Subject: Rail transfer cart with scissor lift, 2 t

We are the plant engineering team for a group of machine assembly halls. We need a rail cart that carries 2 t of parts and has a scissor lift at one end, so that two fitters can work above the job. Today a separate work platform blocks the aisle. We would build 20 a year for our own lines, at no more than €24,000 each in material and shop hours. Processes and suppliers are open.

The track is level P15 rail, 1,435 mm between the heads, indoors and dry, at 5 to 40 °C. The deck must stand 500 mm above the rail head to meet our loading stands. Over everything, the cart may be 2.9 m long and 2.6 m wide. Keep at least 1.3 x 1.9 m of deck free for cargo. Our crane limits the empty cart to 2,400 kg.

The platform carries 300 kg and needs 1.3 x 0.8 m inside. Its floor should lie no more than 300 mm above the deck when down, and reach 2.4 m above the rail within 40 s. Fitters enter from the cargo deck, and the way in must never stay open. The top rail must take a 500 N push outward, the gate 1,000 N, and a step up to the deck 1,500 N.

Loaded, the cart should do 20 m/min. There is no power along the track and we don't want a trailing cable. Our chargers are 48 V, and our battery standard allows 2,250 W of motors. One charge must last four hours, with the wheels turning half that time and ten full lifts an hour.

Anyone at either end, and the riders, must be able to stop it. With a dead battery we must still get the riders down and push the cart away.

**Design reasoning**

**What the loads add up to**

I allow 2,100 kg for the empty cart. With 2,000 kg of cargo and 300 kg of riders it weighs 4,400 kg, or 43.2 kN. The lift takes one end, so the cargo sits about 500 mm toward the other. That axle then carries roughly 26 kN, 13 kN a wheel.

**Hiding the scissor below the deck**

The folded stack, from its base to the platform floor, is 466 mm high. Standing on the deck it would miss the 300 mm limit, so it stands in a pit 208 mm deep. The wheels set that depth: the pit floor's underside clears the flanges by 16 mm.

If the arms lay along the track, the 1,680 mm pit would leave about 1.1 m of cargo deck even in a 2.9 m cart. They lie across it, and the pit takes only 980 mm of length.

A single stage opening to 50 degrees would need arms of about 2.4 m between pins. With their ends they leave less than 50 mm a side for the frame within the 2.6 m limit. Two stages of 1,400 mm arms fit. From 4.5 to 50 degrees they lift the floor by 2,800 x (sin 50 - sin 4.5) = 1,925 mm.

**Starting from nearly flat**

A scissor is hardest to move when folded. One cylinder runs from the lower outer arms to the upper inner arms. With its eyes on the arms' centre lines, the platform would rise 21.6 mm per millimetre of rod at the start. The 593 kg to be lifted (riders, platform, half the arms and cylinder) would then need 126 kN.

I put each eye on a lug 74 mm off its arm's centre line. The ratio falls to 7.7, and the force to 593 x 9.81 x 7.7 = 45 kN before friction. An 80 mm bore gives 55 kN at 110 bar, and the relief valve caps it at 60 kN.

A 1.6 cm³ pump at 2,800 rpm gives 4.5 L/min. The rod moves at 15 mm/s and its 448 mm takes 30 s. A normally closed valve on the barrel holds the load, and a 3 L/min regulator limits the descent.

**Arms, tubes and pins**

The arms are 100 x 50 x 5 tube in S355. The worst section is beside the upper torque tube. With all 300 kg over one arm at the roller end, it sees (2.94 kN x 1.21 m + 1.5 kN m of dead load) / 32.7 cm³ = 155 MPa.

The lower torque tube, 88.9 x 10, has the longer span. At relief pressure it bends at 30 kN x 257 mm / 44.1 cm³ = 175 MPa, with some torsion on top.

The eighteen pins are 30 mm, in greased bronze bushes. The lower rollers run inside channels. Claws on the upper rollers' pins reach over the platform's wear strips, so the platform cannot lift off.

**A gate that cannot be left open**

The gate opens inward, so nobody can lean it open. Two torsion springs shut it with 5.5 N m against an outside stop, and a spring bolt drops behind a hook.

The cage stands 1,102 mm over the floor's ribs, as EN 280 asks for 1,100. Its rails and rungs are 30 x 30 x 2 tube in S235. A 500 N push at the top puts 545 N m into a post's foot. One post of that tube alone would reach 292 MPa, above S235's yield, so the posts are 3 mm thick and in S355. One alone then sees 223 MPa, and the back rail joins six. With 1,000 N on the middle of the gate's top rail, the hinge post alone would see about 280 MPa. With the push right at the hinges it would see 1,090 N m, or 446 MPa, above S355's yield. So it needs the corner post's help: short rungs and the front rail tie the two together.

Two lugs, low on the back posts, take the riders' harnesses. I assume a pull of 3 kN on each. Sideways, it bends the lug at 3,000 N x 27 mm / 833 mm³ = 97 MPa, and the post's foot at 98 MPa.

**A frame that straddles the wheels**

Each side has a box beam over its wheels, with bearings on both sides of each wheel. If half the total load stood mid-wheelbase, the beam would bend at 21.6 kN x 1.6 m / 4 = 8.6 kN m. The 10 mm outer web alone would carry that at 91 MPa, holes included. This matters because the inner web is cut low under the pit.

The cross beams are 100 x 200 x 8 tube. All the cargo on the middle of one gives about 29 MPa. Outriggers carry the skirts, and crane hooks reach the 90 mm holes of the outer four through the side windows.

**One motor for two wheels**

A motor on each side needs a second controller and brake, which would add cost. A single stiff axle would run in four bearings on a welded frame and bind. I use one reducer with two output ends, and a floating shaft with gear couplings to each wheel at the cargo end, where the weight is.

The 750 W motor gives 4.94 N m x 46 x 0.9 = 205 N m, or 1,640 N at the 250 mm treads. At an assumed 1.5 % rolling resistance the cart needs 650 N. Speed is 1,450 / 46 x 0.785 m = 24.8 m/min. The reducer is rated at 600 N m against a 410 N m peak. A 10 N m brake on the motor gives 460 N m at the wheels and stops the laden cart in about 0.1 m.

**Energy, stops and lines**

Two hours of travel at 20 A use 40 Ah. Forty lifts at 42 A for 30 s use 14 Ah, and controls about 5. Four 12 V, 100 Ah lead-acid blocks nominally cover this for less money than lithium.

All electrics are bought. Stop buttons at both ends and on the panel, and the one on the radio handset, work one safety relay. It cuts both motors, drops the brake and shuts the lowering valve. The riders take the handset up, so no cable runs to the platform. The key switch only chooses between panel and handset. If it also bridged the handset's stop, the panel would work without a handset, but the riders could not stop it. So with a flat or lost handset the cart stands. Hose and sensor leads cross the beams in conduits and lie slack on the pit floor, to follow the cylinder. Two pull handles in the side skirt open the lowering valve and the brake without power.

**Making twenty a year**

Twenty carts don't pay for press tools. Plates are laser-cut, tubes sawn, and both welded, mostly in S235. Only wheels (80 a year) and bearing housings (160) repay a sand-casting pattern. Bearing pads are drilled from one template after welding, and arm bosses are reamed after welding, because welding moves both.

**Assembly and service**

The frame is welded, drilled and painted first. The battery tray and running gear go up from below, and the power unit goes down through the deck hatch. The scissor is pinned from the bottom up, then the platform. Two stowed pins block the lower rollers for maintenance. To change batteries, the power unit must first come out.

**Check against the brief**

- Track and deck height: met; 1,435 gauge, 500 mm.
- Overall size: met; 2,566 x 2,326 mm over hoods, step and handles.
- Free deck: met; 1,439 x 2,200 mm.
- Empty mass: met by estimate, 2,100 kg; to be weighed.
- Cargo, 2 t: met by calculation for the beams, and for the axles with 13 kN x 105 mm / 2 / 18 cm³ = 38 MPa. The deck plate and hatch cover under the cargo's feet are still to be calculated.
- Platform load, 300 kg: met by calculation for a single lift; at ten an hour, fatigue of the torque tubes' welds must be calculated before release. To be proof-loaded.
- Room inside: met; 1,480 x 828 mm between the harness lugs and the latch keeper.
- Floor height: met; 261 mm above the deck over its ribs, and up to 2,683 mm above the rail.
- Lift time: met by calculation, 30 s.
- Self-closing gate: met by calculation; the springs give 5.5 N m / 0.69 m = 8 N at the latch, and pushing the bolt up its ramp takes about 4 N.
- Rail and gate pushes: to be tested; a post alone takes the rail's push at 223 MPa, but a push on the gate near its hinges relies on two posts sharing the load, and the floor under their feet isn't calculated. Both must be worked out first; if the hinge post still passes yield, it needs a larger section.
- Step: 1,500 N x 105 mm on two gussets gives 24 MPa; the skirt behind them is to be tested.
- Speed: met, 24.8 m/min.
- 48 V and 2,250 W: met; 750 + 1,500 W.
- Four hours: about 60 of a nominal 100 Ah. The maker's data must show what aged, cold blocks give at these currents; if it is less than 60, larger ones are needed. To be tested, also at 5 °C.
- Stops: met at both ends and on the panel; open for the riders, whose handset can be left below. The key bridges none of them.
- Dead battery: releases provided, to be held by hand. Rolling alone takes 650 N laden; the drag of gears and motor must be added to settle how many people it takes. Pushing effort to be tested.
- Cost: not costed, so €24,000 isn't shown to be kept; material and shop hours must be priced. One travel motor, one cylinder, lead-acid blocks, bought electrics and few patterns serve it.

The main weakness is the cage. Before it carries people, both pushes, the gate's also at its hinges, and the pull on the harness lugs must be tested, above all for the floor under the posts. The cage also lacks the 150 mm toe boards that EN 280 asks for, so a tool can slide off the floor onto someone below. They must be added first. The riders' only stop is the one on the handset, so nobody may ride without it. Nothing enforces that, so the cage needs a fixed stop button too, which isn't in the model yet. The emergency lowering handle is also out of the riders' reach, so someone must be on the floor. Whether someone always is, I must ask you; if not, the cage needs a release of its own.

design.py (build123d, millimetres) builds the pieces and their assembly, and ends with product, the parts list, where each made piece names the folder of its shop programs. Part 1 of 4:

FILE: design.py
"""Rail transfer cart for 2 t, with a two-stage scissor lift and a caged platform at one end."""
import math

from build123d import *


X, Y, Z = Vector(1, 0, 0), Vector(0, 1, 0), Vector(0, 0, 1)
SIDES = (-1, 1)
ON_BASE = (Align.CENTER, Align.CENTER, Align.MIN)
COARSE = {5: 0.8, 6: 1, 8: 1.25, 10: 1.5, 12: 1.75, 16: 2}
CLEAR = {5: 5.5, 6: 6.6, 8: 9, 10: 11, 12: 13.5, 16: 17.5}
CENTRE_DEPTH = 4  # of a 60 degree centre hole
PANEL_THREAD, PANEL_HOLE, PANEL_NUT_H = 22, 22.5, 5  # 22 mm panel devices, IEC 60947-5-1

# Deck and skirts. The floor is level with the tips of the wheel flanges.
DECK_L, DECK_W, DECK_Z, DECK_T = 2450, 2200, 520, 8
UNDER_DECK = DECK_Z - DECK_T
LIP, SKIRT_T, SKIRT_Z = 10, 6, 50
END_X, SIDE_Y = DECK_L / 2 - LIP, DECK_W / 2 - LIP
INNER_L = 2 * (END_X - SKIRT_T)
END_ARCH, SIDE_ARCH = (560, 290, 205), (1140, 990, 220)  # half width at the foot and at the top, height
ARCH_R = 50
WINDOW, WINDOW_BAR, WINDOW_X, WINDOW_Z = 105, 25, 765, 412
CORNER_Y, STOP_Z, GRILLE_Z = 965, 452, 306
GRILLE_RINGS, GRILLE_SLOT = (22, 37, 52), 8
SOUNDER_SCREW_R, SOUNDER_RING_T = 66, 10
STEP_X, STEP_Z, STEP_L, STEP_W = 628, 283, 255, 105
HOOD, HOOD_L, HOOD_Z, HOOD_SCREW, HOOD_PLATE_T = (70, 60, 2), 64, 478, 45, 4
LENS_D, LENS_DROP = 28, 14
HATCH_X, HATCH_L, HATCH_W = 153, 330, 530
HATCH_SCREWS, LEDGE_T, COUNTERSINK = (296, 496), 6, 13.5  # the cover's ledge and screws
COVER_AT = (1048, -901)
FINGER_HOLE, FINGER_Y = 28, 220  # two holes on the cover's middle line lift it
PULL_X, PULL_Z = (-900, 560), 335  # handles in the far side skirt: emergency lowering, and brake release
LIFT_X, PIT_L, PIT_W = -715, 980, 1680
PIT_WALL_X = LIFT_X + PIT_L / 2

# Wheels for P15 rail on 1435 gauge, and their bearings
TREAD_D, FLANGE_D, FLANGE_T, WHEEL_W, WHEEL_BORE = 250, 290, 22, 100, 60
WHEEL_X, WHEEL_Y, AXLE_Z = 800, 740, FLANGE_D / 2
HUB_D, RIM_D, DISH, DISH_R = 110, 196, 20, 8
BEARING_BORE, BEARING_D, BEARING_W, BEARING_Y = 55, 100, 25, 105  # 22211
SEAT_Y, CLIP_Y = BEARING_Y - BEARING_W / 2, BEARING_Y + BEARING_W / 2
WHEEL_SEAT_D, JOURNAL_D, COLLAR_D, CLIP_GROOVE, AXLE_END = 60.06, 55.015, 70, (52, 2.15), 126
HOUSING_D, HOUSING_W, HOUSING_H, HOUSING_FOOT, HOUSING_BOLT = 140, 56, 75, (240, 24), 95
SEAL_D, SPIGOT_L = 90, (HOUSING_W - BEARING_W) / 2
COVER_D, COVER_T, COVER_SPIGOT_D, COVER_RECESS, COVER_SCREW_R = 136, 8, 99.94, (88, 11.5), 60
COVER_PLAY, SHIM_T = 0.2, 2  # the outer ring's end float; the shim pack that levels each housing
COVER_SEAL, COVER_BORE, COVER_TAP, COVER_DRILL = (50, 72, 8), 56, 14, 18
WHEEL_KEY, SHAFT_KEY = (18, 11, 80, 7), (12, 8, 36, 5)  # DIN 6885: width, height, length, depth in the shaft
HUB_KEYWAY, SPACER_BORE = 34.4, 55.06
DOWEL, DOWEL_IN, DOWEL_HOLE, PAD_RELIEF = (10, 28), 13, 10.2, 24  # a dowel in each housing's foot sets gauge and squareness
HOUSING_NIPPLE = -30  # degrees from level; it feeds the groove in the bearing's outer ring

# Travel drive
RATIO, STUB_D, STUB_L, SHAFT_D, COUPLING_L = 46, 39.99, 43, 45, 90
COUPLING_Y, SET_SCREW_AT, COUPLING_HUB_D, CROWN_D = (152, 542), 38, 62, 72
SHAFT_L = COUPLING_Y[1] - COUPLING_Y[0] - 2 * (COUPLING_L / 2 - STUB_L)
STUB_SHOULDER = WHEEL_Y - COUPLING_Y[1] - COUPLING_L / 2
REDUCER_H, REDUCER_BOLTS, REDUCER_FOOT_T = 155, (166, 190), 18
MOTOR_OFFSET, MOTOR_RISE, MOTOR_L, MOTOR_BOLT_R, BRAKE_L, BRAKE_SCREW_R = 130, 35, 240, 82.5, 45, 52  # flange IEC 80 B5
BRAKE_LEVER = 115

# Underframe
WEB_T, SOLE_T, SOLE_W, PAD = 10, 8, 290, (270, 70, 25)
PAD_Z = AXLE_Z + HOUSING_H + SHIM_T
SOLE_Z = PAD_Z + PAD[2]
WEB_Z = SOLE_Z + SOLE_T
WEB_H = UNDER_DECK - WEB_Z
INNER_Y, OUTER_Y = WHEEL_Y - BEARING_Y - WEB_T / 2, WHEEL_Y + BEARING_Y + WEB_T / 2
CROSS, CROSS_X, BEARER_Y = (100, 200, 8), (395, 1090), 170
PIT_Z, PIT_FLOOR_T, PIT_LAP = UNDER_DECK - CROSS[1], 6, 25
PIT_FLOOR_L = PIT_WALL_X + PIT_LAP + INNER_L / 2
PIT_FLOOR_X = (PIT_FLOOR_L - INNER_L) / 2
CROSS_Z = PIT_Z + CROSS[1] / 2
BAY_X0, BAY_X1 = PIT_WALL_X + CROSS[0], CROSS_X[0] - CROSS[0] / 2
BAY_X, BEARER_X, BEARER_L = (BAY_X0 + BAY_X1) / 2, sum(CROSS_X) / 2, CROSS_X[1] - CROSS_X[0] - CROSS[0]
RIB, RIB_Y = (10, 50), (345, 430)
BAY_RIB_H, RIB_HOLE, RIB_HOLE_Z = 70, 40, 482  # the bay ribs carry the cables high over the battery clamps
DIAPHRAGM_X, OUTRIGGER_X, OUTRIGGER_T, HOOK_Y = (-112, *CROSS_X), (-WINDOW_X, -450, 450, WINDOW_X), 15, 1010
CONDUIT, CONDUIT_L, SLEEVE_L, PIT_CONDUIT_L = (42.4, 2.6), 260, 110, 1064
CONDUIT_HOLE, CONDUIT_CLEAR, CABLE_Z = 43, 46, 310
CONDUIT_SAG = (CONDUIT_HOLE - CONDUIT[0]) / 2  # a conduit lies on the floor of its holes
BATTERY_X = 88
CONDUIT_X, CONDUIT_Y, CONDUIT_Z, PIT_CONDUIT_Y = (-60, BAY_X - BATTERY_X, BAY_X + BATTERY_X), 732, 428, (-160, -100, -220)
HOSE_D, HOSE_R, LEAK_D, LEAD_D, PULL_R = 12, 75, 10, 5, 60  # pressure hose DN6, EN 857 1SC, and its least radius; a pull cable's radius
CLIP_X, CLIP_T, CLIP_REACH, TIE_Z = -480, 1.5, 11, (300, 560)
FLOOR_CLIPS = (  # diameter, x, y and heading: pressure hose, leak hose, valve lead, angle sensor's lead, and two on the pull cable
    (HOSE_D, CLIP_X, -160, 0), (LEAK_D, CLIP_X, -110, 0), (LEAD_D, CLIP_X, -70, 0), (LEAD_D, -800, -185, 0), (LEAD_D, PULL_X[0], 120, 90), (LEAD_D, PULL_X[0], 600, 90))
DRIVE_PLATE = (260, 400, 12)

# Scissor
ARM, ARM_L, ARM_END, CAP_T = (100, 50, 5), 1400, 55, 3
ANGLE, FOLDED = 40, 4.5
HIGHEST = 50  # the piston meets the gland
PIVOT_Y, INNER_X, OUTER_X = -700, 260, 320
ARM_HOLES, ARM_TUBE_L = (0, ARM_L / 2, ARM_L), ARM_L + 2 * (ARM_END - CAP_T)
TIE, TIE_L, FOOT_TIE, HEAD_TIE = (60, 60, 4), 2 * INNER_X - ARM[1], 215, 1290
TORQUE_TUBE, LOWER_TUBE, UPPER_TUBE = (88.9, 10), 80, 190
LOWER_TUBE_L = 2 * OUTER_X - ARM[1]
LUG_T, LUG_R, FORK, CRANK_L, CRANK_ANGLE = 15, 40, 60, 140, 32
BOSS_HOLE, BOSS_D, BOSS_L, BUSH_SEAT = 50, 49.8, 58, 36
LUG_HOLE, LUG_LEAD_IN = 30.25, 1  # drilled before welding; the lugs of one axis are welded on a mandrel
THRUST_T = 1.5  # each washer is picked from 1, 1.5 and 2 to suit its gap
BUSH_D, BUSH_BORE = 36.07, 30.07  # as turned: pressed in, the bore closes to 30 H8
BOSS_GAP = OUTER_X - INNER_X - BOSS_L
THRUST_PLAY = (BOSS_GAP - THRUST_T) / 2
PIN_HEAD = (48, 6)
PIN_D, PIN_PLAY, END_WASHER_T = 29.95, 0.25, 5
PIN_FLAT, PIN_STOP = 19, (12, 30, 6)  # a flat on the head and a stop on the lug lock each fork's pin, so that it turns in the bush
ROLLER_D, ROLLER_W, CLAW_SPACER, CLAW_SPACER_L = 86, 30, (38, 3.5), 55
LONG_PIN, SHORT_PIN = 2 * BOSS_L + BOSS_GAP + 2 * PIN_PLAY, FORK + 2 * LUG_T + 2 * PIN_PLAY
ROLLER_PIN = BOSS_L + BOSS_GAP + ROLLER_W + 2 * PIN_PLAY
CLAW_PIN = ROLLER_PIN + CLAW_SPACER_L + 2 * PIN_PLAY
GREASE_D, LONG_GREASE, SHORT_GREASE, ROLLER_GREASE, CLAW_GREASE = 3, (29, 72), (45,), (15, 55), (29, 72)  # one cross hole inside each bush
NIPPLE_TAP, PIN_TAP, PIN_DRILL = 8, 18, 23
BASE_RAIL, TRACK, TRACK_L, TRACK_BACK = (70, 70, 4), (100, 60, 6), 730, 412
BASE_RAIL_X, BASE_RAIL_Z = TRACK_BACK - TRACK[1] + BASE_RAIL[0] / 2, PIT_Z + BASE_RAIL[1] / 2
TRACK_Z = PIT_Z + BASE_RAIL[1] + TRACK[0] / 2
PIVOT_Z = PIT_Z + BASE_RAIL[1] + TRACK[2] + ROLLER_D / 2
PROP, PROP_HEAD, PROP_Y, PROP_IN, PROP_HOLE = (25, 110), (36, 14), (100, 428), 38, 26  # stowed and blocking
PROP_GUIDE = (70, 20)  # on the track's upper flange: the blocking pin hangs from it, and the running flange stays whole
TRACK_Y, GREASE_Y, GREASE_HOLE = PROP_Y[1] - TRACK_L / 2, PROP_Y[1] - (PROP[0] + ROLLER_D) / 2, 22  # a propped roller is greased through the web
SWITCH_Y, SWITCH_RISE, SWITCH_HOLE, SWITCH_SET = (205, 696), 17, 18.5, 2  # set 5 off the head of the roller's pin
SWITCH_HOLES_Y = (*[SWITCH_Y[0] + k * 40 for k in range(4)], SWITCH_Y[1])  # the upper switch has four settings
REST, REST_Y = (40, 40), -560
ANGLE_SENSOR_AT, SENSOR_PAD, SENSOR_SCREW, SENSOR_H = 125, (50, 80, 10), 30, 24  # inside a lower arm
BARREL_D, GLAND_Z, BARREL_L, VALVE_Z, VALVE_PAD, LEAK_X = 95, 715, 775, 130, 56, 56
OIL_WAY, PORT_RING, VALVE_H, RELEASE_X = 10, (14, 19, 2.5), 40, -62
PORT_D, PORT_PITCH = 13.157, 1.337  # G1/4, ISO 228

# Platform and cage
PLATFORM_L, PLATFORM_W, FLOOR_T = 1540, 990, 4
EDGE, JOIST, RUNNER, RUNNER_Y = (40, 40, 3), (60, 40, 4), (60, 30, 3), -200
STRIP_T, STRIP_LIP = 10, 16  # the hard track under each runner, and how far it stands out sideways
CLAW_W, CLAW_T, CLAW_LIP, CLAW_PLAY, CLAW_TAIL = 70, 6, 30, 2, 25  # on each upper roller's pin: it reaches over that lip
CLAW_H = ROLLER_D / 2 + STRIP_T + CLAW_PLAY + CLAW_T
FLOOR_RIB, FLOOR_RIB_L, FLOOR_RIBS, FLOOR_RIB_PITCH = (10, 3), 1440, 7, 115
JOIST_L, CROSS_JOIST_L, CROSS_JOIST_Y = PLATFORM_L - 2 * EDGE[0], 2 * OUTER_X - JOIST[0], (-400, 0, 400)
RUNNER_L = PLATFORM_L / 2 - RUNNER_Y
DROP = ROLLER_D / 2 + STRIP_T + RUNNER[1]
BAR, CAGE_H, BACK_BAYS, ROWS = 30, 1105, 5, 3  # 1102 over the floor's ribs; EN 280 asks 1100 of a guard rail
CAGE, CAGE_POST = (BAR, BAR, 2), (BAR, BAR, 3)
HARNESS_LUG, HARNESS_HOLE, HARNESS_Z = (45, 50, 10), (20, 27), 80  # the hole's diameter and its distance from the post; height over the floor
CAGE_X, CAGE_Y, CAGE_Z = (PLATFORM_W - BAR) / 2, (PLATFORM_L - BAR) / 2, EDGE[1] + FLOOR_T
BACK_PITCH, POST_L = 2 * CAGE_Y / BACK_BAYS, CAGE_H - BAR
GATE_W, GATE_H, GATE_GAP = 682, 1095, 6
GATE_POST_Y, GATE_Z = GATE_W / 2 + GATE_GAP + BAR / 2, CAGE_Z + CAGE_H - GATE_H / 2
FRONT_RAIL_L = CAGE_Y - GATE_POST_Y + BAR / 2
# The gate opens inward against two torsion springs, and shuts against a stop outside. Hinges and latch lie behind the bars
HINGE_D, HINGE_PIN, HINGE_L, HINGE_Z = 24, 16, 35, (-460, 370)
GATE_SPRING_D, GATE_SPRING_WIRE, GATE_SPRING_COILS, GATE_SPRING_LEG, GATE_PRELOAD = 28, 4, 24, 28, 110  # the preload in degrees
GATE_SPRING_L = GATE_SPRING_WIRE * (GATE_SPRING_COILS + 1 + GATE_PRELOAD / 360)
GATE_SPRING_ROOM = 110  # the coils grow by one wire a turn, to 102.6 at the gate's stop; the rest is for paint and coiling tolerance
HINGE_Y, HINGE_OFF, HINGE_TOP = (GATE_W + GATE_GAP) / 2, GATE_SPRING_D / 2, HINGE_L + GATE_SPRING_ROOM
LATCH_Z, LATCH_BLOCK, GUIDE_L, GUIDE_DEPTH = 850, 20, 90, 82  # between the side rungs' height and the rail's, so that the open gate's latch clears both
LATCH_BORE, LATCH_D, LATCH_L, LATCH_OUT, LATCH_THROW = 12.5, 11.85, 70, 16, 14
KEEPER_T, KEEPER_THROAT, KEEPER_LAND, KEEPER_HOOK, KEEPER_BACK, KEEPER_RAMP = 15, 16.5, 5, 13, 13, 20  # the ramp in degrees
KEEPER_RISE = 11  # over the bolt's axis: it still holds a gate that is lifted through the springs' spare room
KNOB_AT, KNOB_SHANK = 15, 7
SPRING_D, SPRING_WIRE, SPRING_L = 10, 0.7, GUIDE_DEPTH - LATCH_L + LATCH_OUT

# Tray, batteries and oil tank
TRAY_Z, TRAY_T, TRAY_W, TRAY_L, TRAY_FLANGE, TRAY_BAR = 160, 4, 440, 1170, 60, (40, 15)
TRAY_H, TRAY_TOP = PIT_Z - TRAY_BAR[1] - TRAY_Z, TRAY_Z + TRAY_T
TRAY_BOLT_X, TRAY_BOLT_Y, TRAY_HOLE = 260, (-510, -170, 170, 510), 12
BATTERY, BATTERY_Y, BATTERY_PLAY, TERMINAL = (172, 330, 220), 410, 3, (45, 135)  # sold at +-2; both posts stand at the end beside the hatch
BATTERY_POST, POST_TAP, POST_FUSE, POST_FUSE_FOOT = (20, 16), 12, (72, 28, 40), 6  # posts with M8 inserts; the fuse holder's top is measured from the lid
CLAMP_Y, TIE_ROD_X, TIE_ROD_L, CLAMP, NUT_PAD_T = 315, 190, 260, (40, 12), 10
CLAMP_L, TIE_ROD_OUT = 2 * TIE_ROD_X + 30, 25  # the rods end this far over the lids
# The batteries are changed through the hatch. The power unit parts at two self-sealing couplings and lifts out full. Leads, post fuses and nuts come off,
# and each clamp lifts off its rods and passes under the cables. Each block is lifted out of its frame, slid to the middle on the +x side, and taken up.
TANK_L, TANK_W, TANK_H, TANK_T, TANK_LEG, TANK_FOOT, TANK_BOLTS = 370, 236, 120, 3, 15, 45, (434, 220)
TANK_END_W, DRAIN_Z, OIL_DEPTH = TANK_W + 10, 38, 90  # a full stroke draws the oil down by 27
TANK_SEATS = [(HATCH_X - BAY_X + x, y) for y, x in [(i * TANK_BOLTS[0] / 2, j * TANK_BOLTS[1] / 2) for i in SIDES for j in SIDES]]
LID, LID_T, GASKET_T, GASKET_SET = (TANK_W + 40, TANK_L + 40), 8, 2, 1.6
LID_SCREWS = [(i * 128, j * 65) for i in SIDES for j in (-3, -1, 1, 3)]
RIM_Z = TRAY_TOP + TANK_LEG + TANK_H
LID_Z = RIM_Z + LID_T + GASKET_SET + LID_T
PUMP_AT, PUMP_BOLTS, PUMP_H = (34, 70), (140, 110), 70
BLOCK_AT, BLOCK_BOLT, BLOCK_H, BREATHER_AT, STRAINER_AT = (-72, -130), 32, 82, (-85, 130), (34, -70)
RETURN_PIPE, OIL_RING, INLET_RING_Z = (16, 105), (20, 25, 2.5), 36
OIL_PIPE, OIL_PIPE_R, UNION_L, UNION_SEAT = (8, 1.5), 25, 22, 7  # steel pipe from pump to valve block, in cutting-ring unions 8L, ISO 8434-1
PUMP_NOSE, BLOCK, BLOCK_INLET_Y, HOSE_STUB, QUICK_L = 165, (84, 96), -35, (20, 14), 45
CHECK_CAP = (19, 8)  # the hexagon of the check valve's cartridge, on the valve block
PIPE_START = (PUMP_AT[0], PUMP_AT[1] - PUMP_NOSE - UNION_SEAT)
PIPE_LEGS = (PIPE_START[1] - BLOCK_AT[1] - BLOCK_INLET_Y, PIPE_START[0] - BLOCK_AT[0] - BLOCK[0] / 2 - UNION_SEAT)

# Control box, behind the far side skirt
BOX_W, BOX_H, BOX_T, BOX_Z, BOX_SCREWS = 780, 204, 2, 366, (730, 160)
BOX_D = SIDE_Y - OUTER_Y - 0.5
MOUNT, PANEL, PANEL_SCREWS, DEVICE_FOOT = (760, 190, 6), (840, 254, 3), (405, 228), 5
DEVICES = {  # on the mounting plate, seen from outside: across, up, distance between the two screws
    "controller": (265, 0, 130), "fuse": (152, -30, 106), "main contactor": (100, -30, 100), "pump contactor": (42, -30, 100),
    "converter": (-24, -30, 110), "receiver": (-316, 0, 150), "fuse block": (-135, 50, 50)}
DIN_AT, DIN_L, DIN_SCREW = (-169, -30), 210, 97
RELAY_X, TERMINALS_X = (-74, -91, -108), -140
MODULES = {"logic": (-200, 72, 58), "safety": (-249, 22.5, 75)}  # on the mounting rail: across, width, depth
MAIN_SWITCH_X, MAIN_SWITCH_SCREW, METER_X, BUTTON_X, PANEL_STOP_X, SOCKET_X = 120, 32, 30, (-40, -90, -140, -190), -280, 260
ANTENNA_X, KEY_SWITCH_X = -335, 195


def cosd(degrees):
    return math.cos(math.radians(degrees))


def sind(degrees):
    return math.sin(math.radians(degrees))


CRANK_ALONG, CRANK_OFF = CRANK_L * cosd(CRANK_ANGLE), CRANK_L * sind(CRANK_ANGLE)
SPAN, RISE = ARM_L * cosd(ANGLE), ARM_L * sind(ANGLE)
PLATFORM_Z = PIVOT_Z + 2 * RISE + DROP
REST_H = PIVOT_Z + (PIVOT_Y + ARM_L * cosd(FOLDED) - REST_Y) * sind(FOLDED) / cosd(FOLDED) - ARM[0] / 2 / cosd(FOLDED) - PIT_Z


def cylinder_length(angle):
    """From eye to eye, with the arms at this angle. Both eyes are measured from the knee on the pivots' side."""
    rod, base = UPPER_TUBE + CRANK_ALONG, ARM_L - LOWER_TUBE - CRANK_ALONG
    return math.hypot((base - rod) * cosd(angle), (base + rod) * sind(angle) + 2 * CRANK_OFF * cosd(angle))


def gate_swing():
    """The angle at which the rounded edge of the gate's free stile meets the side of the cage."""
    r = 1.5 * CAGE[2]
    along, off = HINGE_Y + GATE_W / 2 - r, HINGE_OFF + r
    return 90 + math.degrees(math.asin((CAGE_Y - BAR / 2 - HINGE_Y - r) / math.hypot(along, off)) + math.atan(off / along))


ROD_L, GATE_OPEN = cylinder_length(HIGHEST) - GLAND_Z, gate_swing()


# Shapes that several pieces share


def tube(section, length, start=0, end=0):
    """A sawn hollow section along X, about its middle. The ends may be mitred; the long edge is then toward +Y."""
    w, h, wall = section
    with BuildPart() as p:
        with BuildSketch(Plane.YZ):
            RectangleRounded(w, h, 1.5 * wall)
            RectangleRounded(w - 2 * wall, h - 2 * wall, 0.5 * wall, mode=Mode.SUBTRACT)
        extrude(amount=length / 2 + w, both=True)
        split(bisect_by=Plane((-length / 2, 0, 0), z_dir=(cosd(start), sind(start), 0)))
        split(bisect_by=Plane((length / 2, 0, 0), z_dir=(-cosd(end), sind(end), 0)))
    return p.part


def pipe(section, length):
    """A sawn round tube along X, about its middle."""
    with BuildPart() as p:
        with BuildSketch(Plane.YZ):
            Circle(section[0] / 2)
            Circle(section[0] / 2 - section[1], mode=Mode.SUBTRACT)
        extrude(amount=length / 2, both=True)
    return p.part


def plate(length, width, thickness):
    with BuildPart() as p:
        with BuildSketch():
            Rectangle(length, width)
        extrude(amount=thickness)
    return p.part


def turned(*corners):
    """A body of revolution about Z, from its corners as (diameter, z), or (diameter, z, fillet radius)."""
    with BuildPart() as p:
        with BuildSketch(Plane.XZ) as s:
            with BuildLine():
                Polyline(*[(d / 2, z) for d, z, *_ in corners], close=True)
            make_face()
            for d, z, radius in (corner for corner in corners if len(corner) == 3):
                fillet(s.vertices().sort_by_distance((d / 2, z, 0))[0], radius)
        revolve(axis=Axis.Z)
    return p.part


def ring(bore, outside, length, edge=0.0):
    """A ring that stands on z = 0, with all four edges chamfered if an edge is given."""
    if not edge:
        return turned((bore, 0), (outside, 0), (outside, length), (bore, length))
    e = 2 * edge
    return turned((bore + e, 0), (outside - e, 0), (outside, edge), (outside, length - edge), (outside - e, length),
                  (bore + e, length), (bore, length - edge), (bore, edge))


def round_bar(d, z0, z1, mode=Mode.ADD):
    """Adds or cuts a cylinder along Z at the current locations."""
    with Locations((0, 0, (z0 + z1) / 2)):
        Cylinder(d / 2, abs(z1 - z0), mode=mode)


def holes(d, *points):
    """Round holes in the current sketch."""
    with Locations(*points):
        Circle(d / 2, mode=Mode.SUBTRACT)


def corners(x, y):
    return [(i * x / 2, j * y / 2) for i in SIDES for j in SIDES]


def circle_of(radius, count, first=45):
    return [(radius * cosd(first + k * 360 / count), radius * sind(first + k * 360 / count)) for k in range(count)]


def key_shape(key):
    """A round-ended parallel key along Z, standing on x = 0."""
    with BuildPart() as p:
        with BuildSketch(Plane.YZ):
            SlotOverall(key[2], key[0], rotation=90)
        extrude(amount=key[1])
    return p.part


def keyway(key, shaft_d, z):
    with Locations((round(shaft_d) / 2 - key[3], 0, z)):
        add(key_shape(key), mode=Mode.SUBTRACT)


def skirt_outline(length, arch):
    foot, top, height = arch
    with BuildSketch() as s:
        Polygon((-length / 2, SKIRT_Z), (-foot, SKIRT_Z), (-top, height), (top, height), (foot, SKIRT_Z), (length / 2, SKIRT_Z),
                (length / 2, UNDER_DECK), (-length / 2, UNDER_DECK), align=None)
        fillet(s.vertices().group_by(Axis.Y)[1], ARCH_R)
    return s.sketch


# Deck and skirts


def make_deck():
    with BuildPart() as p:
        with BuildSketch():
            Rectangle(DECK_L, DECK_W)
            with Locations((LIFT_X, 0)):
                RectangleRounded(PIT_L, PIT_W, 4, mode=Mode.SUBTRACT)
            with Locations((HATCH_X, 0)):
                RectangleRounded(HATCH_L, HATCH_W, 4, mode=Mode.SUBTRACT)
        extrude(amount=DECK_T)
    return p.part


def make_end_skirt():
    with BuildPart() as p:
        with BuildSketch():
            add(skirt_outline(2 * SIDE_Y, END_ARCH))
            holes(40, (0, HOOD_Z))
            holes(6, (-HOOD_SCREW, HOOD_Z), (HOOD_SCREW, HOOD_Z))
            holes(PANEL_HOLE, (CORNER_Y, STOP_Z))
            holes(20, (CORNER_Y, GRILLE_Z))
            for r in GRILLE_RINGS:
                bridge = math.degrees(GRILLE_SLOT / r)
                with Locations((CORNER_Y, GRILLE_Z)), PolarLocations(0, 4):
                    SlotArc(Edge.make_circle(r, start_angle=bridge, end_angle=90 - bridge), GRILLE_SLOT, mode=Mode.SUBTRACT)
        extrude(amount=SKIRT_T)
    return p.part


def make_side_skirt():
    with BuildPart() as p:
        with BuildSketch():
            add(skirt_outline(INNER_L, SIDE_ARCH))
            with Locations((-WINDOW_X, WINDOW_Z), (WINDOW_X, WINDOW_Z)), GridLocations(WINDOW + WINDOW_BAR, 0, 2, 1):
                RectangleRounded(WINDOW, WINDOW, 6, mode=Mode.SUBTRACT)
        extrude(amount=SKIRT_T)
    return p.part


def make_panel_skirt():
    """The far side skirt, with the opening for the control box and holes for the two pull handles"""
    with BuildPart() as p:
        add(make_side_skirt())
        with BuildSketch(), Locations((0, BOX_Z)):
            RectangleRounded(BOX_W + 4, BOX_H + 4, 3)
            with GridLocations(*PANEL_SCREWS, 3, 2):
                Circle(3)
        with BuildSketch(), Locations(*[(x, PULL_Z) for x in PULL_X]):
            Circle(PANEL_HOLE / 2)
        extrude(amount=SKIRT_T, mode=Mode.SUBTRACT)
    return p.part


def make_step_tread():
    return plate(STEP_L, STEP_W, SKIRT_T)


def make_step_gusset():
    with BuildPart() as p:
        with BuildSketch():
            Polygon((0, 0), (0, SIDE_ARCH[2] - STEP_Z + SKIRT_T), (STEP_W, -5), (STEP_W, 0), align=None)
        extrude(amount=SKIRT_T)
    return p.part


def make_hatch_ledge():
    with BuildPart() as p:
        with BuildSketch():
            RectangleRounded(HATCH_L + 40, HATCH_W + 40, 10)
            RectangleRounded(HATCH_L - 30, HATCH_W - 30, 45, mode=Mode.SUBTRACT)
            holes(6, *corners(*HATCH_SCREWS))
        extrude(amount=LEDGE_T)
    return p.part


def make_hatch_cover():
    with BuildPart() as p:
        with BuildSketch():
            RectangleRounded(HATCH_L - 4, HATCH_W - 4, 4)
            holes(FINGER_HOLE, (0, -FINGER_Y), (0, FINGER_Y))
        extrude(amount=DECK_T)
        with Locations(Plane.XY.offset(DECK_T)), Locations(*corners(*HATCH_SCREWS)):
            CounterSinkHole(CLEAR[6] / 2, COUNTERSINK / 2, counter_sink_angle=90)
    return p.part


def make_hood_plate():
    with BuildPart() as p:
        with BuildSketch():
            RectangleRounded(110, 66, 4)
            holes(PANEL_HOLE, (0, 0))
            holes(CLEAR[6], (-HOOD_SCREW, 0), (HOOD_SCREW, 0))
        extrude(amount=HOOD_PLATE_T)
    return p.part


def make_hood():
    """A roof and two cheeks, open below."""
    return channel(*HOOD, HOOD_L)


def make_sounder_ring():
    with BuildPart() as p:
        with BuildSketch():
            Circle(78)
            holes(116, (0, 0))
            holes(5, *circle_of(SOUNDER_SCREW_R, 2, 90))
        extrude(amount=SOUNDER_RING_T)
    return p.part


# Underframe: two box beams that straddle the wheels, and a grid of cross beams and ribs


def make_beam_sole():
    with BuildPart() as p:
        with BuildSketch():
            Rectangle(INNER_L, SOLE_W)
            with GridLocations(2 * WHEEL_X, 0, 2, 1):
                RectangleRounded(260, WHEEL_W + 20, 20, mode=Mode.SUBTRACT)
            with GridLocations(2 * WHEEL_X, 2 * BEARING_Y, 2, 2), GridLocations(HOUSING_BOLT, 0, 3, 1):
                Circle(PAD_RELIEF / 2, mode=Mode.SUBTRACT)  # drill and tap run out here
        extrude(amount=SOLE_T)
    return p.part


def make_outer_web():
    with BuildPart() as p:
        with BuildSketch():
            with Locations((0, WEB_Z + WEB_H / 2)):
                Rectangle(INNER_L, WEB_H)
            holes(CONDUIT_HOLE, *[(x, CONDUIT_Z) for x in CONDUIT_X])
            holes(8, *[(x, BOX_Z + z) for x, z in corners(*BOX_SCREWS)])
            holes(PANEL_HOLE, *[(x, PULL_Z) for x in PULL_X])
        extrude(amount=WEB_T)
    return p.part


def make_inner_web():
    """Stepped down under the pit floor and the pit beam."""
    lap_x, low_z = PIT_WALL_X + PIT_LAP, PIT_Z - PIT_FLOOR_T
    with BuildPart() as p:
        with BuildSketch():
            Polygon((-INNER_L / 2, WEB_Z), (INNER_L / 2, WEB_Z), (INNER_L / 2, UNDER_DECK), (BAY_X0, UNDER_DECK), (BAY_X0, PIT_Z),
                    (lap_x, PIT_Z), (lap_x, low_z), (-INNER_L / 2, low_z), align=None)
            holes(CONDUIT_HOLE, *[(x, CONDUIT_Z) for x in CONDUIT_X])
            holes(PANEL_HOLE, (PULL_X[1], PULL_Z))
        extrude(amount=WEB_T)
    return p.part


def make_diaphragm():
    with BuildPart() as p:
        with BuildSketch() as s:
            Rectangle(2 * BEARING_Y - WEB_T, WEB_H)
            chamfer(s.vertices(), 15)
        extrude(amount=WEB_T)
    return p.part


def make_outrigger():
    """Ties the skirt to the box beam. The large hole takes a lifting hook behind the windows; the cables pass below it."""
    with BuildPart() as p:
        with BuildSketch():
            with Locations((OUTER_Y, WEB_Z)):
                Rectangle(SIDE_Y - SKIRT_T - OUTER_Y, WEB_H, align=Align.MIN)
            holes(90, (HOOK_Y, WINDOW_Z))
            holes(PANEL_HOLE, (HOOK_Y, CABLE_Z))
        extrude(amount=OUTRIGGER_T)
    return p.part


def make_bearing_pad():
    """All eight are drilled from one template, once the frame is welded."""
    with BuildPart() as p:
        with BuildSketch():
            Rectangle(*PAD[:2])
            holes(16, (-HOUSING_BOLT, 0), (HOUSING_BOLT, 0))
            holes(DOWEL_HOLE, (0, 0))
        extrude(amount=PAD[2])
    return p.part


def make_housing_shim():
    with BuildPart() as p:
        with BuildSketch():
            Rectangle(HOUSING_FOOT[0], HOUSING_W)
            holes(CLEAR[16], (-HOUSING_BOLT, 0), (HOUSING_BOLT, 0))
            holes(CLEAR[10], (0, 0))
        extrude(amount=SHIM_T)
    return p.part


CLIP_SCREWS = [(x - (d / 2 + CLIP_REACH) * sind(turn), y + (d / 2 + CLIP_REACH) * cosd(turn)) for d, x, y, turn in FLOOR_CLIPS]


def make_pit_floor():
    with BuildPart() as p:
        with BuildSketch():
            Rectangle(PIT_FLOOR_L, PIT_W)
            holes(6, *[(x - PIT_FLOOR_X, y) for x, y in CLIP_SCREWS])
        extrude(amount=PIT_FLOOR_T)
    return p.part


def pierced(section, length, places):
    """A tube with conduit holes through both upright walls, at (along, up)."""
    with BuildPart() as p:
        add(tube(section, length))
        with BuildSketch(Plane.XZ), Locations(*places):
            Circle(CONDUIT_HOLE / 2)
        extrude(amount=section[0], both=True, mode=Mode.SUBTRACT)
    return p.part


PIT_BEAM_HOLES = [(y, BASE_RAIL_Z - CROSS_Z) for y in PIT_CONDUIT_Y]
CROSS_BEAM_HOLES = [(0, CONDUIT_Z - CROSS_Z)]
BASE_RAIL_HOLES = [(y, 0) for y in PIT_CONDUIT_Y]
BASE_RAIL_PIN = (PROP_Y[0], BASE_RAIL_X - TRACK_BACK + PROP_IN)


def make_pit_beam():
    return pierced(CROSS, PIT_W, PIT_BEAM_HOLES)


def make_cross_beam():
    return pierced(CROSS, 2 * INNER_Y, CROSS_BEAM_HOLES)


def make_base_rail():
    """The stowed maintenance pin reaches through the track into it."""
    with BuildPart() as p:
        add(pierced(BASE_RAIL, PIT_W, BASE_RAIL_HOLES))
        with Locations(BASE_RAIL_PIN):
            Hole(PROP_HOLE / 2)
    return p.part


def make_bearer():
    return tube(CROSS, BEARER_L)


def flat_bar(section, length):
    with BuildPart() as p:
        Box(length, *section)
    return p.part


def make_bay_rib():
    """With a cable hole in line with each conduit of the box beam."""
    with BuildPart() as p:
        with BuildSketch():
            with Locations((BAY_X, UNDER_DECK - BAY_RIB_H / 2)):
                Rectangle(BAY_X1 - BAY_X0, BAY_RIB_H)
            holes(RIB_HOLE, *[(x, RIB_HOLE_Z) for x in CONDUIT_X])
        extrude(amount=RIB[0])
    return p.part


def make_deck_rib():
    return flat_bar(RIB, BEARER_L)


def make_tray_bar():
    with BuildPart() as p:
        add(flat_bar(TRAY_BAR, TRAY_L))
        with Locations(*[(y, 0) for y in TRAY_BOLT_Y]):
            Hole(5)
    return p.part


def make_drive_plate():
    with BuildPart() as p:
        with BuildSketch():
            Rectangle(*DRIVE_PLATE[:2])
            holes(12, *corners(*REDUCER_BOLTS))
        extrude(amount=DRIVE_PLATE[2])
    return p.part


def make_conduit():
    return pipe(CONDUIT, CONDUIT_L)


def make_sleeve():
    return pipe(CONDUIT, SLEEVE_L)


def make_pit_conduit():
    return pipe(CONDUIT, PIT_CONDUIT_L)


def grommet(bore, length):
    """Keeps cables off a cut edge; it is pushed into this bore."""
    return turned((bore - 3, -length), (bore - 1, -length), (bore + 0.8, 2 - length), (bore + 0.8, 0), (bore + 4.8, 0), (bore + 4.8, 2), (bore - 1, 2), (bore - 3, 0))


def p_clip(d):
    """Holds a line that runs along X down on z = 0; its screw is toward +Y."""
    with BuildPart() as p:
        with BuildSketch(Plane.YZ):
            Rectangle(d / 2 + CLIP_REACH + 7, CLIP_T, align=Align.MIN)
            with Locations((0, CLIP_T + d / 2 + 0.1)):
                Circle(d / 2 + CLIP_T)
                Circle(d / 2, mode=Mode.SUBTRACT)
        extrude(amount=7.5, both=True)
        with Locations((0, d / 2 + CLIP_REACH)):
            Hole(CLEAR[6] / 2)
    return p.part


def make_hose_tie():
    """Round the barrel, with an eye for the leak hose."""
    with BuildPart() as p:
        with BuildSketch():
            Circle(BARREL_D / 2 + CLIP_T)
            with Locations((LEAK_X, 0)):
                Circle(LEAK_D / 2 + CLIP_T + 2)
            holes(BARREL_D, (0, 0))
            holes(LEAK_D, (LEAK_X, 0))
        extrude(amount=8)
    return p.part


TRACK_STOWS, TRACK_PORTS = [(y - TRACK_Y, TRACK_Y + TRACK_L - y) for y in (PROP_Y[0], GREASE_Y)]


def make_track():
    """The channel that a lower roller runs in, +Y up. It serves either side, turned end for end; no hole lies in the roller's path."""
    h, w, wall = TRACK
    with BuildPart() as p:
        with BuildSketch(Plane.YZ):
            Rectangle(h, w, align=(Align.CENTER, Align.MIN))
            with Locations((0, wall)):
                Rectangle(h - 2 * wall, w, align=(Align.CENTER, Align.MIN), mode=Mode.SUBTRACT)
        extrude(amount=TRACK_L)
        with BuildSketch(), Locations(*[(y - TRACK_Y, -SWITCH_RISE) for y in SWITCH_HOLES_Y]):
            Circle(SWITCH_HOLE / 2)
        with BuildSketch(), Locations(*[(x, PIVOT_Z - TRACK_Z) for x in TRACK_PORTS]):
            Circle(GREASE_HOLE / 2)
        extrude(amount=wall, mode=Mode.SUBTRACT)
        with BuildSketch(Plane.XZ), Locations(*[(x, PROP_IN) for x in TRACK_STOWS]):
            Circle(PROP_HOLE / 2)
        extrude(amount=h, both=True, mode=Mode.SUBTRACT)
        with BuildSketch(Plane.XZ), Locations((TRACK_L / 2, PROP_IN)):
            Circle(PROP_HOLE / 2)
        extrude(amount=-h, mode=Mode.SUBTRACT)
    return p.part


def make_prop_guide():
    with BuildPart() as p:
        with BuildSketch():
            Rectangle(PROP_GUIDE[0], TRACK[1])
            holes(PROP_HOLE, (0, TRACK[1] / 2 - PROP_IN))
        extrude(amount=PROP_GUIDE[1])
    return p.part


def make_rest_post():
    """The folded stack lies on its sloping top"""
    with BuildPart() as p:
        add(flat_bar(REST, 2 * REST_H + 20))
        split(bisect_by=Plane.YZ)
        split(bisect_by=Plane((REST_H, 0, 0), z_dir=(-cosd(FOLDED), sind(FOLDED), 0)))
    return p.part


def make_maintenance_pin():
    (d, length), (head, high) = PROP, PROP_HEAD
    return turned((0, CENTRE_DEPTH - length), (CENTRE_DEPTH / cosd(30), -length), (d - 4, -length), (d, 2 - length), (d, 0), (head, 0),
                  (head, high - 1), (head - 2, high), (0, high))


# Scissor


def make_arm():
    with BuildPart() as p:
        with Locations((ARM_L / 2, 0)):
            add(tube(ARM, ARM_TUBE_L))
        with Locations(*[(s, 0) for s in ARM_HOLES]):
            Hole(BOSS_HOLE / 2)
    return p.part


def make_arm_cap():
    with BuildPart() as p:
        with BuildSketch():
            RectangleRounded(ARM[0] - 3, ARM[1] - 3, 6)
            holes(3, (0, 0))  # vents the tube while it is welded
        extrude(amount=CAP_T)
    return p.part


def make_arm_tie():
    return tube(TIE, TIE_L)


def make_lower_tube():
    return pipe(TORQUE_TUBE, LOWER_TUBE_L)


def make_upper_tube():
    return pipe(TORQUE_TUBE, TIE_L)


def make_boss():
    return ring(BUSH_SEAT, BOSS_D, BOSS_L, 0.5)


def make_bush():
    return ring(BUSH_BORE, BUSH_D, BOSS_L, 0.5)


def make_roller():
    return ring(BUSH_SEAT, ROLLER_D, ROLLER_W, 1)


def make_roller_bush():
    return ring(BUSH_BORE, BUSH_D, ROLLER_W, 0.5)


def lead_in(part):
    """Chamfers both mouths of a lug's pin hole."""
    chamfer(part.edges().filter_by(GeomType.CIRCLE).filter_by(lambda e: abs(2 * e.radius - LUG_HOLE) < 0.01), LUG_LEAD_IN)


def make_foot_lug():
    with BuildPart() as p:
        with BuildSketch():
            with BuildLine():
                crown = CenterArc((0, 0), LUG_R, 15, 150)
                Polyline(crown @ 1, (-70, PIT_Z - PIVOT_Z), (70, PIT_Z - PIVOT_Z), crown @ 0)
            make_face()
            holes(LUG_HOLE, (0, 0))
        extrude(amount=LUG_T)
        lead_in(p)
    return p.part


def make_head_lug():
    """Lies against a joist of the platform, and is notched round the platform's end member."""
    notch = JOIST_L / 2 + PIVOT_Y
    with BuildPart() as p:
        with BuildSketch():
            with BuildLine():
                CenterArc((0, 0), LUG_R, 180, 180)
                Polyline((LUG_R, 0), (LUG_R, DROP + JOIST[1]), (-notch, DROP + JOIST[1]), (-notch, DROP), (-LUG_R, DROP), (-LUG_R, 0))
            make_face()
            holes(LUG_HOLE, (0, 0))
        extrude(amount=LUG_T)
        lead_in(p)
    return p.part


def make_cylinder_lug():
    """Saddles a torque tube at the origin."""
    with BuildPart() as p:
        with BuildSketch():
            with BuildLine():
                CenterArc((CRANK_L, 0), LUG_R, -90, 180)
                Polyline((CRANK_L, LUG_R), (22, LUG_R), (22, -LUG_R), (CRANK_L, -LUG_R))
            make_face()
            holes(TORQUE_TUBE[0], (0, 0))
            holes(LUG_HOLE, (CRANK_L, 0))
        extrude(amount=LUG_T)
        lead_in(p)
    return p.part


def pin(length, grease):
    """A headed pivot pin: a grease way from the nipple in its head, and a thread for the end washer's bolt."""
    head, high = PIN_HEAD
    with BuildPart() as p:
        add(turned((0, -length), (PIN_D - 2, -length), (PIN_D, 1 - length), (PIN_D, 0), (head, 0), (head, high - 1.5), (head - 3, high), (0, high)))
        round_bar(8, high, high - NIPPLE_TAP, Mode.SUBTRACT)
        round_bar(7, high, -grease[-1] - 3, Mode.SUBTRACT)
        round_bar(10, -length, PIN_TAP - length, Mode.SUBTRACT)
        round_bar(8.5, -length, PIN_DRILL - length, Mode.SUBTRACT)
        with BuildSketch(Plane.YZ), Locations(*[(0, -depth) for depth in grease]):
            Circle(GREASE_D / 2)
        extrude(amount=PIN_D, mode=Mode.SUBTRACT)
    return p.part


def make_long_pin():
    return pin(LONG_PIN, LONG_GREASE)


def make_short_pin():
    """For the six forks. The flat and the grease hole face the lug's root, where the bush is unloaded."""
    with BuildPart() as p:
        add(pin(SHORT_PIN, SHORT_GREASE))
        split(bisect_by=Plane.YZ.offset(PIN_FLAT), keep=Keep.BOTTOM)
    return p.part


def make_pin_stop():
    return plate(*PIN_STOP)


def make_roller_pin():
    return pin(ROLLER_PIN, ROLLER_GREASE)


def make_claw_pin():
    return pin(CLAW_PIN, CLAW_GREASE)


def make_claw_spacer():
    return pipe(CLAW_SPACER, CLAW_SPACER_L)


def make_claw():
    """Bolted to the end of an upper roller's pin at the origin; its lip, toward -Z, keeps the platform down on the roller."""
    t, tip = CLAW_T, CLAW_T - CLAW_LIP
    outline = [(-CLAW_TAIL, 0), (CLAW_H - t, 0), (CLAW_H - t, tip), (CLAW_H, tip), (CLAW_H, t), (-CLAW_TAIL, t)]
    with BuildPart() as p:
        add(folded(outline, [((CLAW_H - t, 0), (CLAW_H, t))], t, CLAW_W))
        Hole(CLEAR[10] / 2)
    return p.part


def make_sensor_pad():
    with BuildPart() as p:
        with BuildSketch():
            RectangleRounded(*SENSOR_PAD[:2], 5)
            holes(5, (0, -SENSOR_SCREW), (0, SENSOR_SCREW))
        extrude(amount=SENSOR_PAD[2])
    return p.part


def make_end_washer():
    return ring(CLEAR[10], 44, END_WASHER_T)


# Platform, cage and gate


def make_platform_side():
    return tube(EDGE, PLATFORM_L - EDGE[0], 45, 45)


def make_platform_end():
    return tube(EDGE, PLATFORM_W - EDGE[0], 45, 45)


def make_joist():
    return tube(JOIST, JOIST_L)


def make_cross_joist():
    return tube(EDGE, CROSS_JOIST_L)


def make_runner():
    return tube(RUNNER, RUNNER_L)


def make_wear_strip():
    return plate(RUNNER[0] + STRIP_LIP, RUNNER_L, STRIP_T)


def make_rail_cap():
    """Welded into a tube's open end, and ground flush"""
    w, h, wall = CAGE
    with BuildPart() as p:
        with BuildSketch():
            RectangleRounded(w - 2 * wall - 0.1, h - 2 * wall - 0.1, 0.5 * wall)
        extrude(amount=CAP_T)
    return p.part


def make_floor_rib():
    return flat_bar(FLOOR_RIB, FLOOR_RIB_L)


def make_platform_floor():
    return plate(PLATFORM_W, PLATFORM_L, FLOOR_T)


def make_back_rail():
    return tube(CAGE, 2 * CAGE_Y, 45, 45)


def make_side_rail():
    return tube(CAGE, 2 * CAGE_X, 45, 45)


def make_front_rail():
    return tube(CAGE, FRONT_RAIL_L, 0, 45)


def make_cage_post():
    return tube(CAGE_POST, POST_L)


def make_harness_lug():
    """Stands on a back post's inner face at x = 0."""
    out, high, thick = HARNESS_LUG
    with BuildPart() as p:
        with BuildSketch() as s:
            Rectangle(out, high, align=(Align.MIN, Align.CENTER))
            fillet(s.vertices().group_by(Axis.X)[-1], 15)
            holes(HARNESS_HOLE[0], (HARNESS_HOLE[1], 0))
        extrude(amount=thick)
    return p.part


def make_back_rung():
    return tube(CAGE, BACK_PITCH - BAR)


def make_side_rung():
    return tube(CAGE, CAGE_X - BAR)


def make_front_rung():
    return tube(CAGE, CAGE_Y - GATE_POST_Y - BAR)


def make_gate_stile():
    return tube(CAGE, GATE_H - BAR, 45, 45)


def make_gate_rail():
    return tube(CAGE, GATE_W - BAR, 45, 45)


def make_gate_bar():
    return tube(CAGE, GATE_H - 2 * BAR)


def make_gate_rung():
    return tube(CAGE, (GATE_W - 3 * BAR) / 2)


def make_gate_stop():
    return plate(50, 40, SKIRT_T)


def make_latch_guide():
    """Bored from its mouth at x = 0. The ends of the slot stop the knob."""
    with BuildPart() as p:
        Box(GUIDE_L, LATCH_BLOCK, LATCH_BLOCK, align=(Align.MIN, Align.CENTER, Align.CENTER))
        with BuildSketch(Plane.YZ):
            Circle(LATCH_BORE / 2)
        extrude(amount=GUIDE_DEPTH, mode=Mode.SUBTRACT)
        with BuildSketch(), Locations((KNOB_AT + LATCH_THROW / 2, 0)):
            SlotCenterToCenter(LATCH_THROW - 0.4, KNOB_SHANK + 0.4)
        extrude(amount=LATCH_BLOCK, mode=Mode.SUBTRACT)
    return p.part


def make_latch_keeper():
    """Stands on the post at y = 0, with x from the gate's edge. The bolt of the closing gate rides up the ramp and drops behind the hook."""
    root, crest = GATE_GAP + KEEPER_HOOK, KEEPER_THROAT + KEEPER_LAND
    foot = crest + KEEPER_HOOK * cosd(KEEPER_RAMP) / sind(KEEPER_RAMP)
    with BuildPart() as p:
        with BuildSketch():
            Polygon((root, 0), (root + KEEPER_BACK, 0), (root + KEEPER_BACK, foot), (root, foot), (GATE_GAP, crest), (GATE_GAP, KEEPER_THROAT),
                    (root, KEEPER_THROAT), align=None)
        extrude(amount=KEEPER_T)
    return p.part


def make_latch_bolt():
    with BuildPart() as p:
        add(turned((0, 0), (LATCH_D - 4, 0), (LATCH_D, 2), (LATCH_D, LATCH_L - 0.3), (LATCH_D - 0.6, LATCH_L), (0, LATCH_L)))
        with Locations(Plane.YZ), Locations((0, LATCH_OUT + KNOB_AT)):
            Hole(2.5)
    return p.part


def make_latch_spring():
    return ring(SPRING_D - 2 * SPRING_WIRE, SPRING_D, SPRING_L)

# Wheel sets and drive shafts. Z runs outward from the middle of the wheel.


def wheel_section():
    """The corners of the wheel's half section, as (diameter, z)."""
    w, root, web = WHEEL_W / 2, FLANGE_T - WHEEL_W / 2, WHEEL_W / 2 - DISH
    dish = [(HUB_D, w), (HUB_D + 16, web, DISH_R), (RIM_D - 16, web, DISH_R), (RIM_D, w)]
    return [(WHEEL_BORE + 2, -w), *[(d, -z, *r) for d, z, *r in dish], (FLANGE_D - 8, -w), (FLANGE_D, 4 - w), (FLANGE_D, root - 7), (FLANGE_D - 8, root - 3),
            (TREAD_D + 6, root), (TREAD_D, root + 3), (TREAD_D, w - 3), (TREAD_D - 6, w), *dish[::-1], (WHEEL_BORE + 2, w),
            (WHEEL_BORE, w - 1), (WHEEL_BORE, 1 - w)]


def make_wheel():
    with BuildPart() as p:
        add(turned(*wheel_section()))
        Box(HUB_KEYWAY, WHEEL_KEY[0], WHEEL_W, align=(Align.MIN, Align.CENTER, Align.CENTER), mode=Mode.SUBTRACT)
    return p.part


def axle_section(driven):
    """The corners of a stub axle's outline from its inner end to its outer, as (diameter, z)."""
    w, (groove, wide) = WHEEL_W / 2, CLIP_GROOVE
    journal = [(JOURNAL_D, CLIP_Y), (groove, CLIP_Y), (groove, CLIP_Y + wide), (JOURNAL_D, CLIP_Y + wide), (JOURNAL_D, AXLE_END - 1), (JOURNAL_D - 2, AXLE_END)]
    tip = STUB_SHOULDER + STUB_L
    stub = [(COVER_SEAL[0], AXLE_END), (COVER_SEAL[0], STUB_SHOULDER - 1), (COVER_SEAL[0] - 2, STUB_SHOULDER), (STUB_D, STUB_SHOULDER), (STUB_D, tip - 1), (STUB_D - 2, tip)]
    inner = [(COLLAR_D, SEAT_Y - 1), (COLLAR_D - 2, SEAT_Y), (JOURNAL_D, SEAT_Y), *journal, *(stub if driven else [])]
    return [*[(d, -z) for d, z in inner[::-1]], (COLLAR_D, -w), (WHEEL_SEAT_D, -w), (WHEEL_SEAT_D, w - 2), (WHEEL_SEAT_D - 2, w - 1), (JOURNAL_D, w - 1), *journal]


def axle(driven):
    section = axle_section(driven)
    with BuildPart() as p:
        add(turned((0, section[0][1]), *section, (0, AXLE_END)))
        keyway(WHEEL_KEY, WHEEL_BORE, 0)
        if driven:
            keyway(SHAFT_KEY, STUB_D, -STUB_SHOULDER - STUB_L / 2)
    return p.part


def make_drive_axle():
    return axle(True)


def make_idler_axle():
    return axle(False)


def make_wheel_spacer():
    return ring(SPACER_BORE, COLLAR_D, SEAT_Y - WHEEL_W / 2, 0.5)


def shaft_section():
    half = [(SHAFT_D, SHAFT_L / 2 - STUB_L), (STUB_D, SHAFT_L / 2 - STUB_L), (STUB_D, SHAFT_L / 2 - 1), (STUB_D - 2, SHAFT_L / 2)]
    return [*[(d, -z) for d, z in half[::-1]], *half]


def make_drive_shaft():
    with BuildPart() as p:
        add(turned((0, -SHAFT_L / 2), *shaft_section(), (0, SHAFT_L / 2)))
        for end in SIDES:
            keyway(SHAFT_KEY, STUB_D, end * (SHAFT_L - STUB_L) / 2)
    return p.part


def housing_outline(stock=0.0):
    """The housing seen along its bore, foot toward +Y; the foundry's pattern has stock on the foot and beside the bolts."""
    (length, thick), r = HOUSING_FOOT, HOUSING_D / 2
    with BuildSketch() as s:
        with BuildLine():
            CenterArc((0, 0), r, 180, 180)
            seat = HOUSING_H - thick - stock
            for i in SIDES:
                shoulder = [(i * (r + stock), 4 * stock)] if stock else []
                FilletPolyline((i * r, 0), *shoulder, (i * (r + stock), seat), (i * length / 2, seat), radius=5)
            Polyline((length / 2, seat), (length / 2, HOUSING_H + stock), (-length / 2, HOUSING_H + stock), (-length / 2, seat))
        make_face()
    return s.sketch


HOUSING_PORT = Plane((0, 0, HOUSING_W / 2), x_dir=Z, z_dir=(cosd(HOUSING_NIPPLE), sind(HOUSING_NIPPLE), 0)).offset(HOUSING_D / 2 + 1)


def make_housing():
    """Hangs by its foot under a pad. The seal sits at z = 0, toward the wheel."""
    with BuildPart() as p:
        extrude(housing_outline(), amount=HOUSING_W, dir=(0, 0, 1))
        add(turned((0, 0), (SEAL_D, 0), (SEAL_D, SPIGOT_L), (BEARING_D, SPIGOT_L), (BEARING_D, HOUSING_W - 1), (BEARING_D + 2, HOUSING_W), (0, HOUSING_W)), mode=Mode.SUBTRACT)
        with Locations(*circle_of(COVER_SCREW_R, 4)):
            round_bar(6, HOUSING_W, HOUSING_W - COVER_TAP, Mode.SUBTRACT)
            round_bar(5, HOUSING_W, HOUSING_W - COVER_DRILL, Mode.SUBTRACT)
        with Locations(Plane.XZ), Locations((-HOUSING_BOLT, HOUSING_W / 2), (HOUSING_BOLT, HOUSING_W / 2)):
            Hole(CLEAR[16] / 2)
        with Locations(Plane((0, HOUSING_H, HOUSING_W / 2), z_dir=Y)):
            round_bar(DOWEL[0], 0, -DOWEL_IN - 1, Mode.SUBTRACT)
        with Locations(HOUSING_PORT):
            round_bar(8, 0, -NIPPLE_TAP, Mode.SUBTRACT)
            round_bar(7, 0, -HOUSING_D / 2, Mode.SUBTRACT)
    return p.part


def cover(bore):
    """Its spigot stops just short of the bearing's outer ring; bore is the section's inner side, from the outer face to the recess."""
    recess, depth = COVER_RECESS
    top = SPIGOT_L + COVER_T
    with BuildPart() as p:
        add(turned((recess, depth), (recess, COVER_PLAY), (COVER_SPIGOT_D - 2, COVER_PLAY), (COVER_SPIGOT_D, COVER_PLAY + 1), (COVER_SPIGOT_D, SPIGOT_L),
                   (COVER_D, SPIGOT_L), (COVER_D, top - 1), (COVER_D - 2, top), *bore))
        with Locations(*circle_of(COVER_SCREW_R, 4)):
            Hole(CLEAR[6] / 2)
    return p.part


def make_blind_cover():
    return cover([(0, SPIGOT_L + COVER_T), (0, COVER_RECESS[1])])


def make_seal_cover():
    floor = SPIGOT_L + COVER_T - COVER_SEAL[2]
    return cover([(COVER_SEAL[1], SPIGOT_L + COVER_T), (COVER_SEAL[1], floor), (COVER_BORE, floor), (COVER_BORE, COVER_RECESS[1])])


# Tray, oil tank and control box


def folded(outline, bends, thickness, width):
    """A sheet of one section, drawn as a closed outline in the XZ plane. Each bend is its (inside, outside) corner."""
    with BuildPart() as p:
        with BuildSketch(Plane.XZ) as s:
            Polygon(*outline, align=None)
            for inside, outside in bends:
                fillet(s.vertices().sort_by_distance((*inside, 0))[0], thickness)
                fillet(s.vertices().sort_by_distance((*outside, 0))[0], 2 * thickness)
        extrude(amount=width / 2, both=True)
    return p.part


def channel(width, height, thickness, length):
    w, t = width / 2, thickness
    outline = [(-w, 0), (w, 0), (w, height), (w - t, height), (w - t, t), (t - w, t), (t - w, height), (-w, height)]
    return folded(outline, [((i * (w - t), t), (i * w, 0)) for i in SIDES], t, length)


def make_tray():
    w, t, h = TRAY_W / 2, TRAY_T, TRAY_H
    right = [(w, 0), (w, h - t), (w + TRAY_FLANGE, h - t), (w + TRAY_FLANGE, h), (w - t, h), (w - t, t)]
    bends = [((i * (w - t), t), (i * w, 0)) for i in SIDES] + [((i * w, h - t), (i * (w - t), h)) for i in SIDES]
    with BuildPart() as p:
        add(folded([*right, *[(-x, z) for x, z in right[::-1]]], bends, t, TRAY_L))
        with Locations(*[(i * TRAY_BOLT_X, y) for i in SIDES for y in TRAY_BOLT_Y]):
            Hole(TRAY_HOLE / 2)
        with Locations(*corners(2 * TIE_ROD_X, 2 * CLAMP_Y), *TANK_SEATS):
            Hole(CLEAR[8] / 2)
    return p.part


def make_battery_frame():
    """Welded to the tray: two batteries stand in its window, with their posts and the clamp toward -Y."""
    length = BATTERY[1] + 2 * BATTERY_PLAY
    with BuildPart() as p:
        with BuildSketch():
            RectangleRounded(2 * TIE_ROD_X + 34, length + 2 * SKIRT_T, 5)
            Rectangle(BATTERY[0] + 2 * (BATTERY_X + BATTERY_PLAY), length, mode=Mode.SUBTRACT)
            holes(CLEAR[8], *[(i * TIE_ROD_X, CLAMP_Y - BATTERY_Y) for i in SIDES])
        extrude(amount=SKIRT_T)
    return p.part


def make_nut_pad():
    """Welded under the tray, so that tank and batteries are unbolted from above."""
    with BuildPart() as p:
        with BuildSketch():
            RectangleRounded(30, 30, 4)
            holes(8, (0, 0))
        extrude(amount=NUT_PAD_T)
    return p.part


def make_battery_clamp():
    """Of insulating laminate, since it lies beside the posts."""
    with BuildPart() as p:
        with BuildSketch():
            Rectangle(CLAMP_L, CLAMP[0])
            holes(CLEAR[8], (-TIE_ROD_X, 0), (TIE_ROD_X, 0))
        extrude(amount=CLAMP[1] / 2, both=True)
    return p.part


def make_tank_shell():
    return channel(TANK_W, TANK_H, TANK_T, TANK_L - 2 * TANK_T)


def make_tank_end():
    """Closes the shell at x = 0 and stands on a foot."""
    t, h = TANK_T, TANK_LEG + TANK_H
    with BuildPart() as p:
        add(folded([(0, 0), (t + TANK_FOOT, 0), (t + TANK_FOOT, t), (t, t), (t, h), (0, h)], [((t, t), (0, 0))], t, TANK_END_W))
        with Locations(*[((TANK_BOLTS[0] - TANK_L) / 2 + t, j * TANK_BOLTS[1] / 2) for j in SIDES]):
            Hole(CLEAR[8] / 2)
    return p.part


def make_drain_end():
    with BuildPart() as p:
        add(make_tank_end())
        with Locations(Plane.YZ), Locations((0, DRAIN_Z)):
            Hole(PANEL_HOLE / 2)
    return p.part


def tank_frame(hole, thickness):
    with BuildPart() as p:
        with BuildSketch():
            RectangleRounded(*LID, 10)
            RectangleRounded(TANK_W - 16, TANK_L - 16, 10, mode=Mode.SUBTRACT)
            holes(hole, *LID_SCREWS)
        extrude(amount=thickness)
    return p.part


def make_tank_rim():
    return tank_frame(6, LID_T)


def make_tank_gasket():
    return tank_frame(CLEAR[6], GASKET_T)
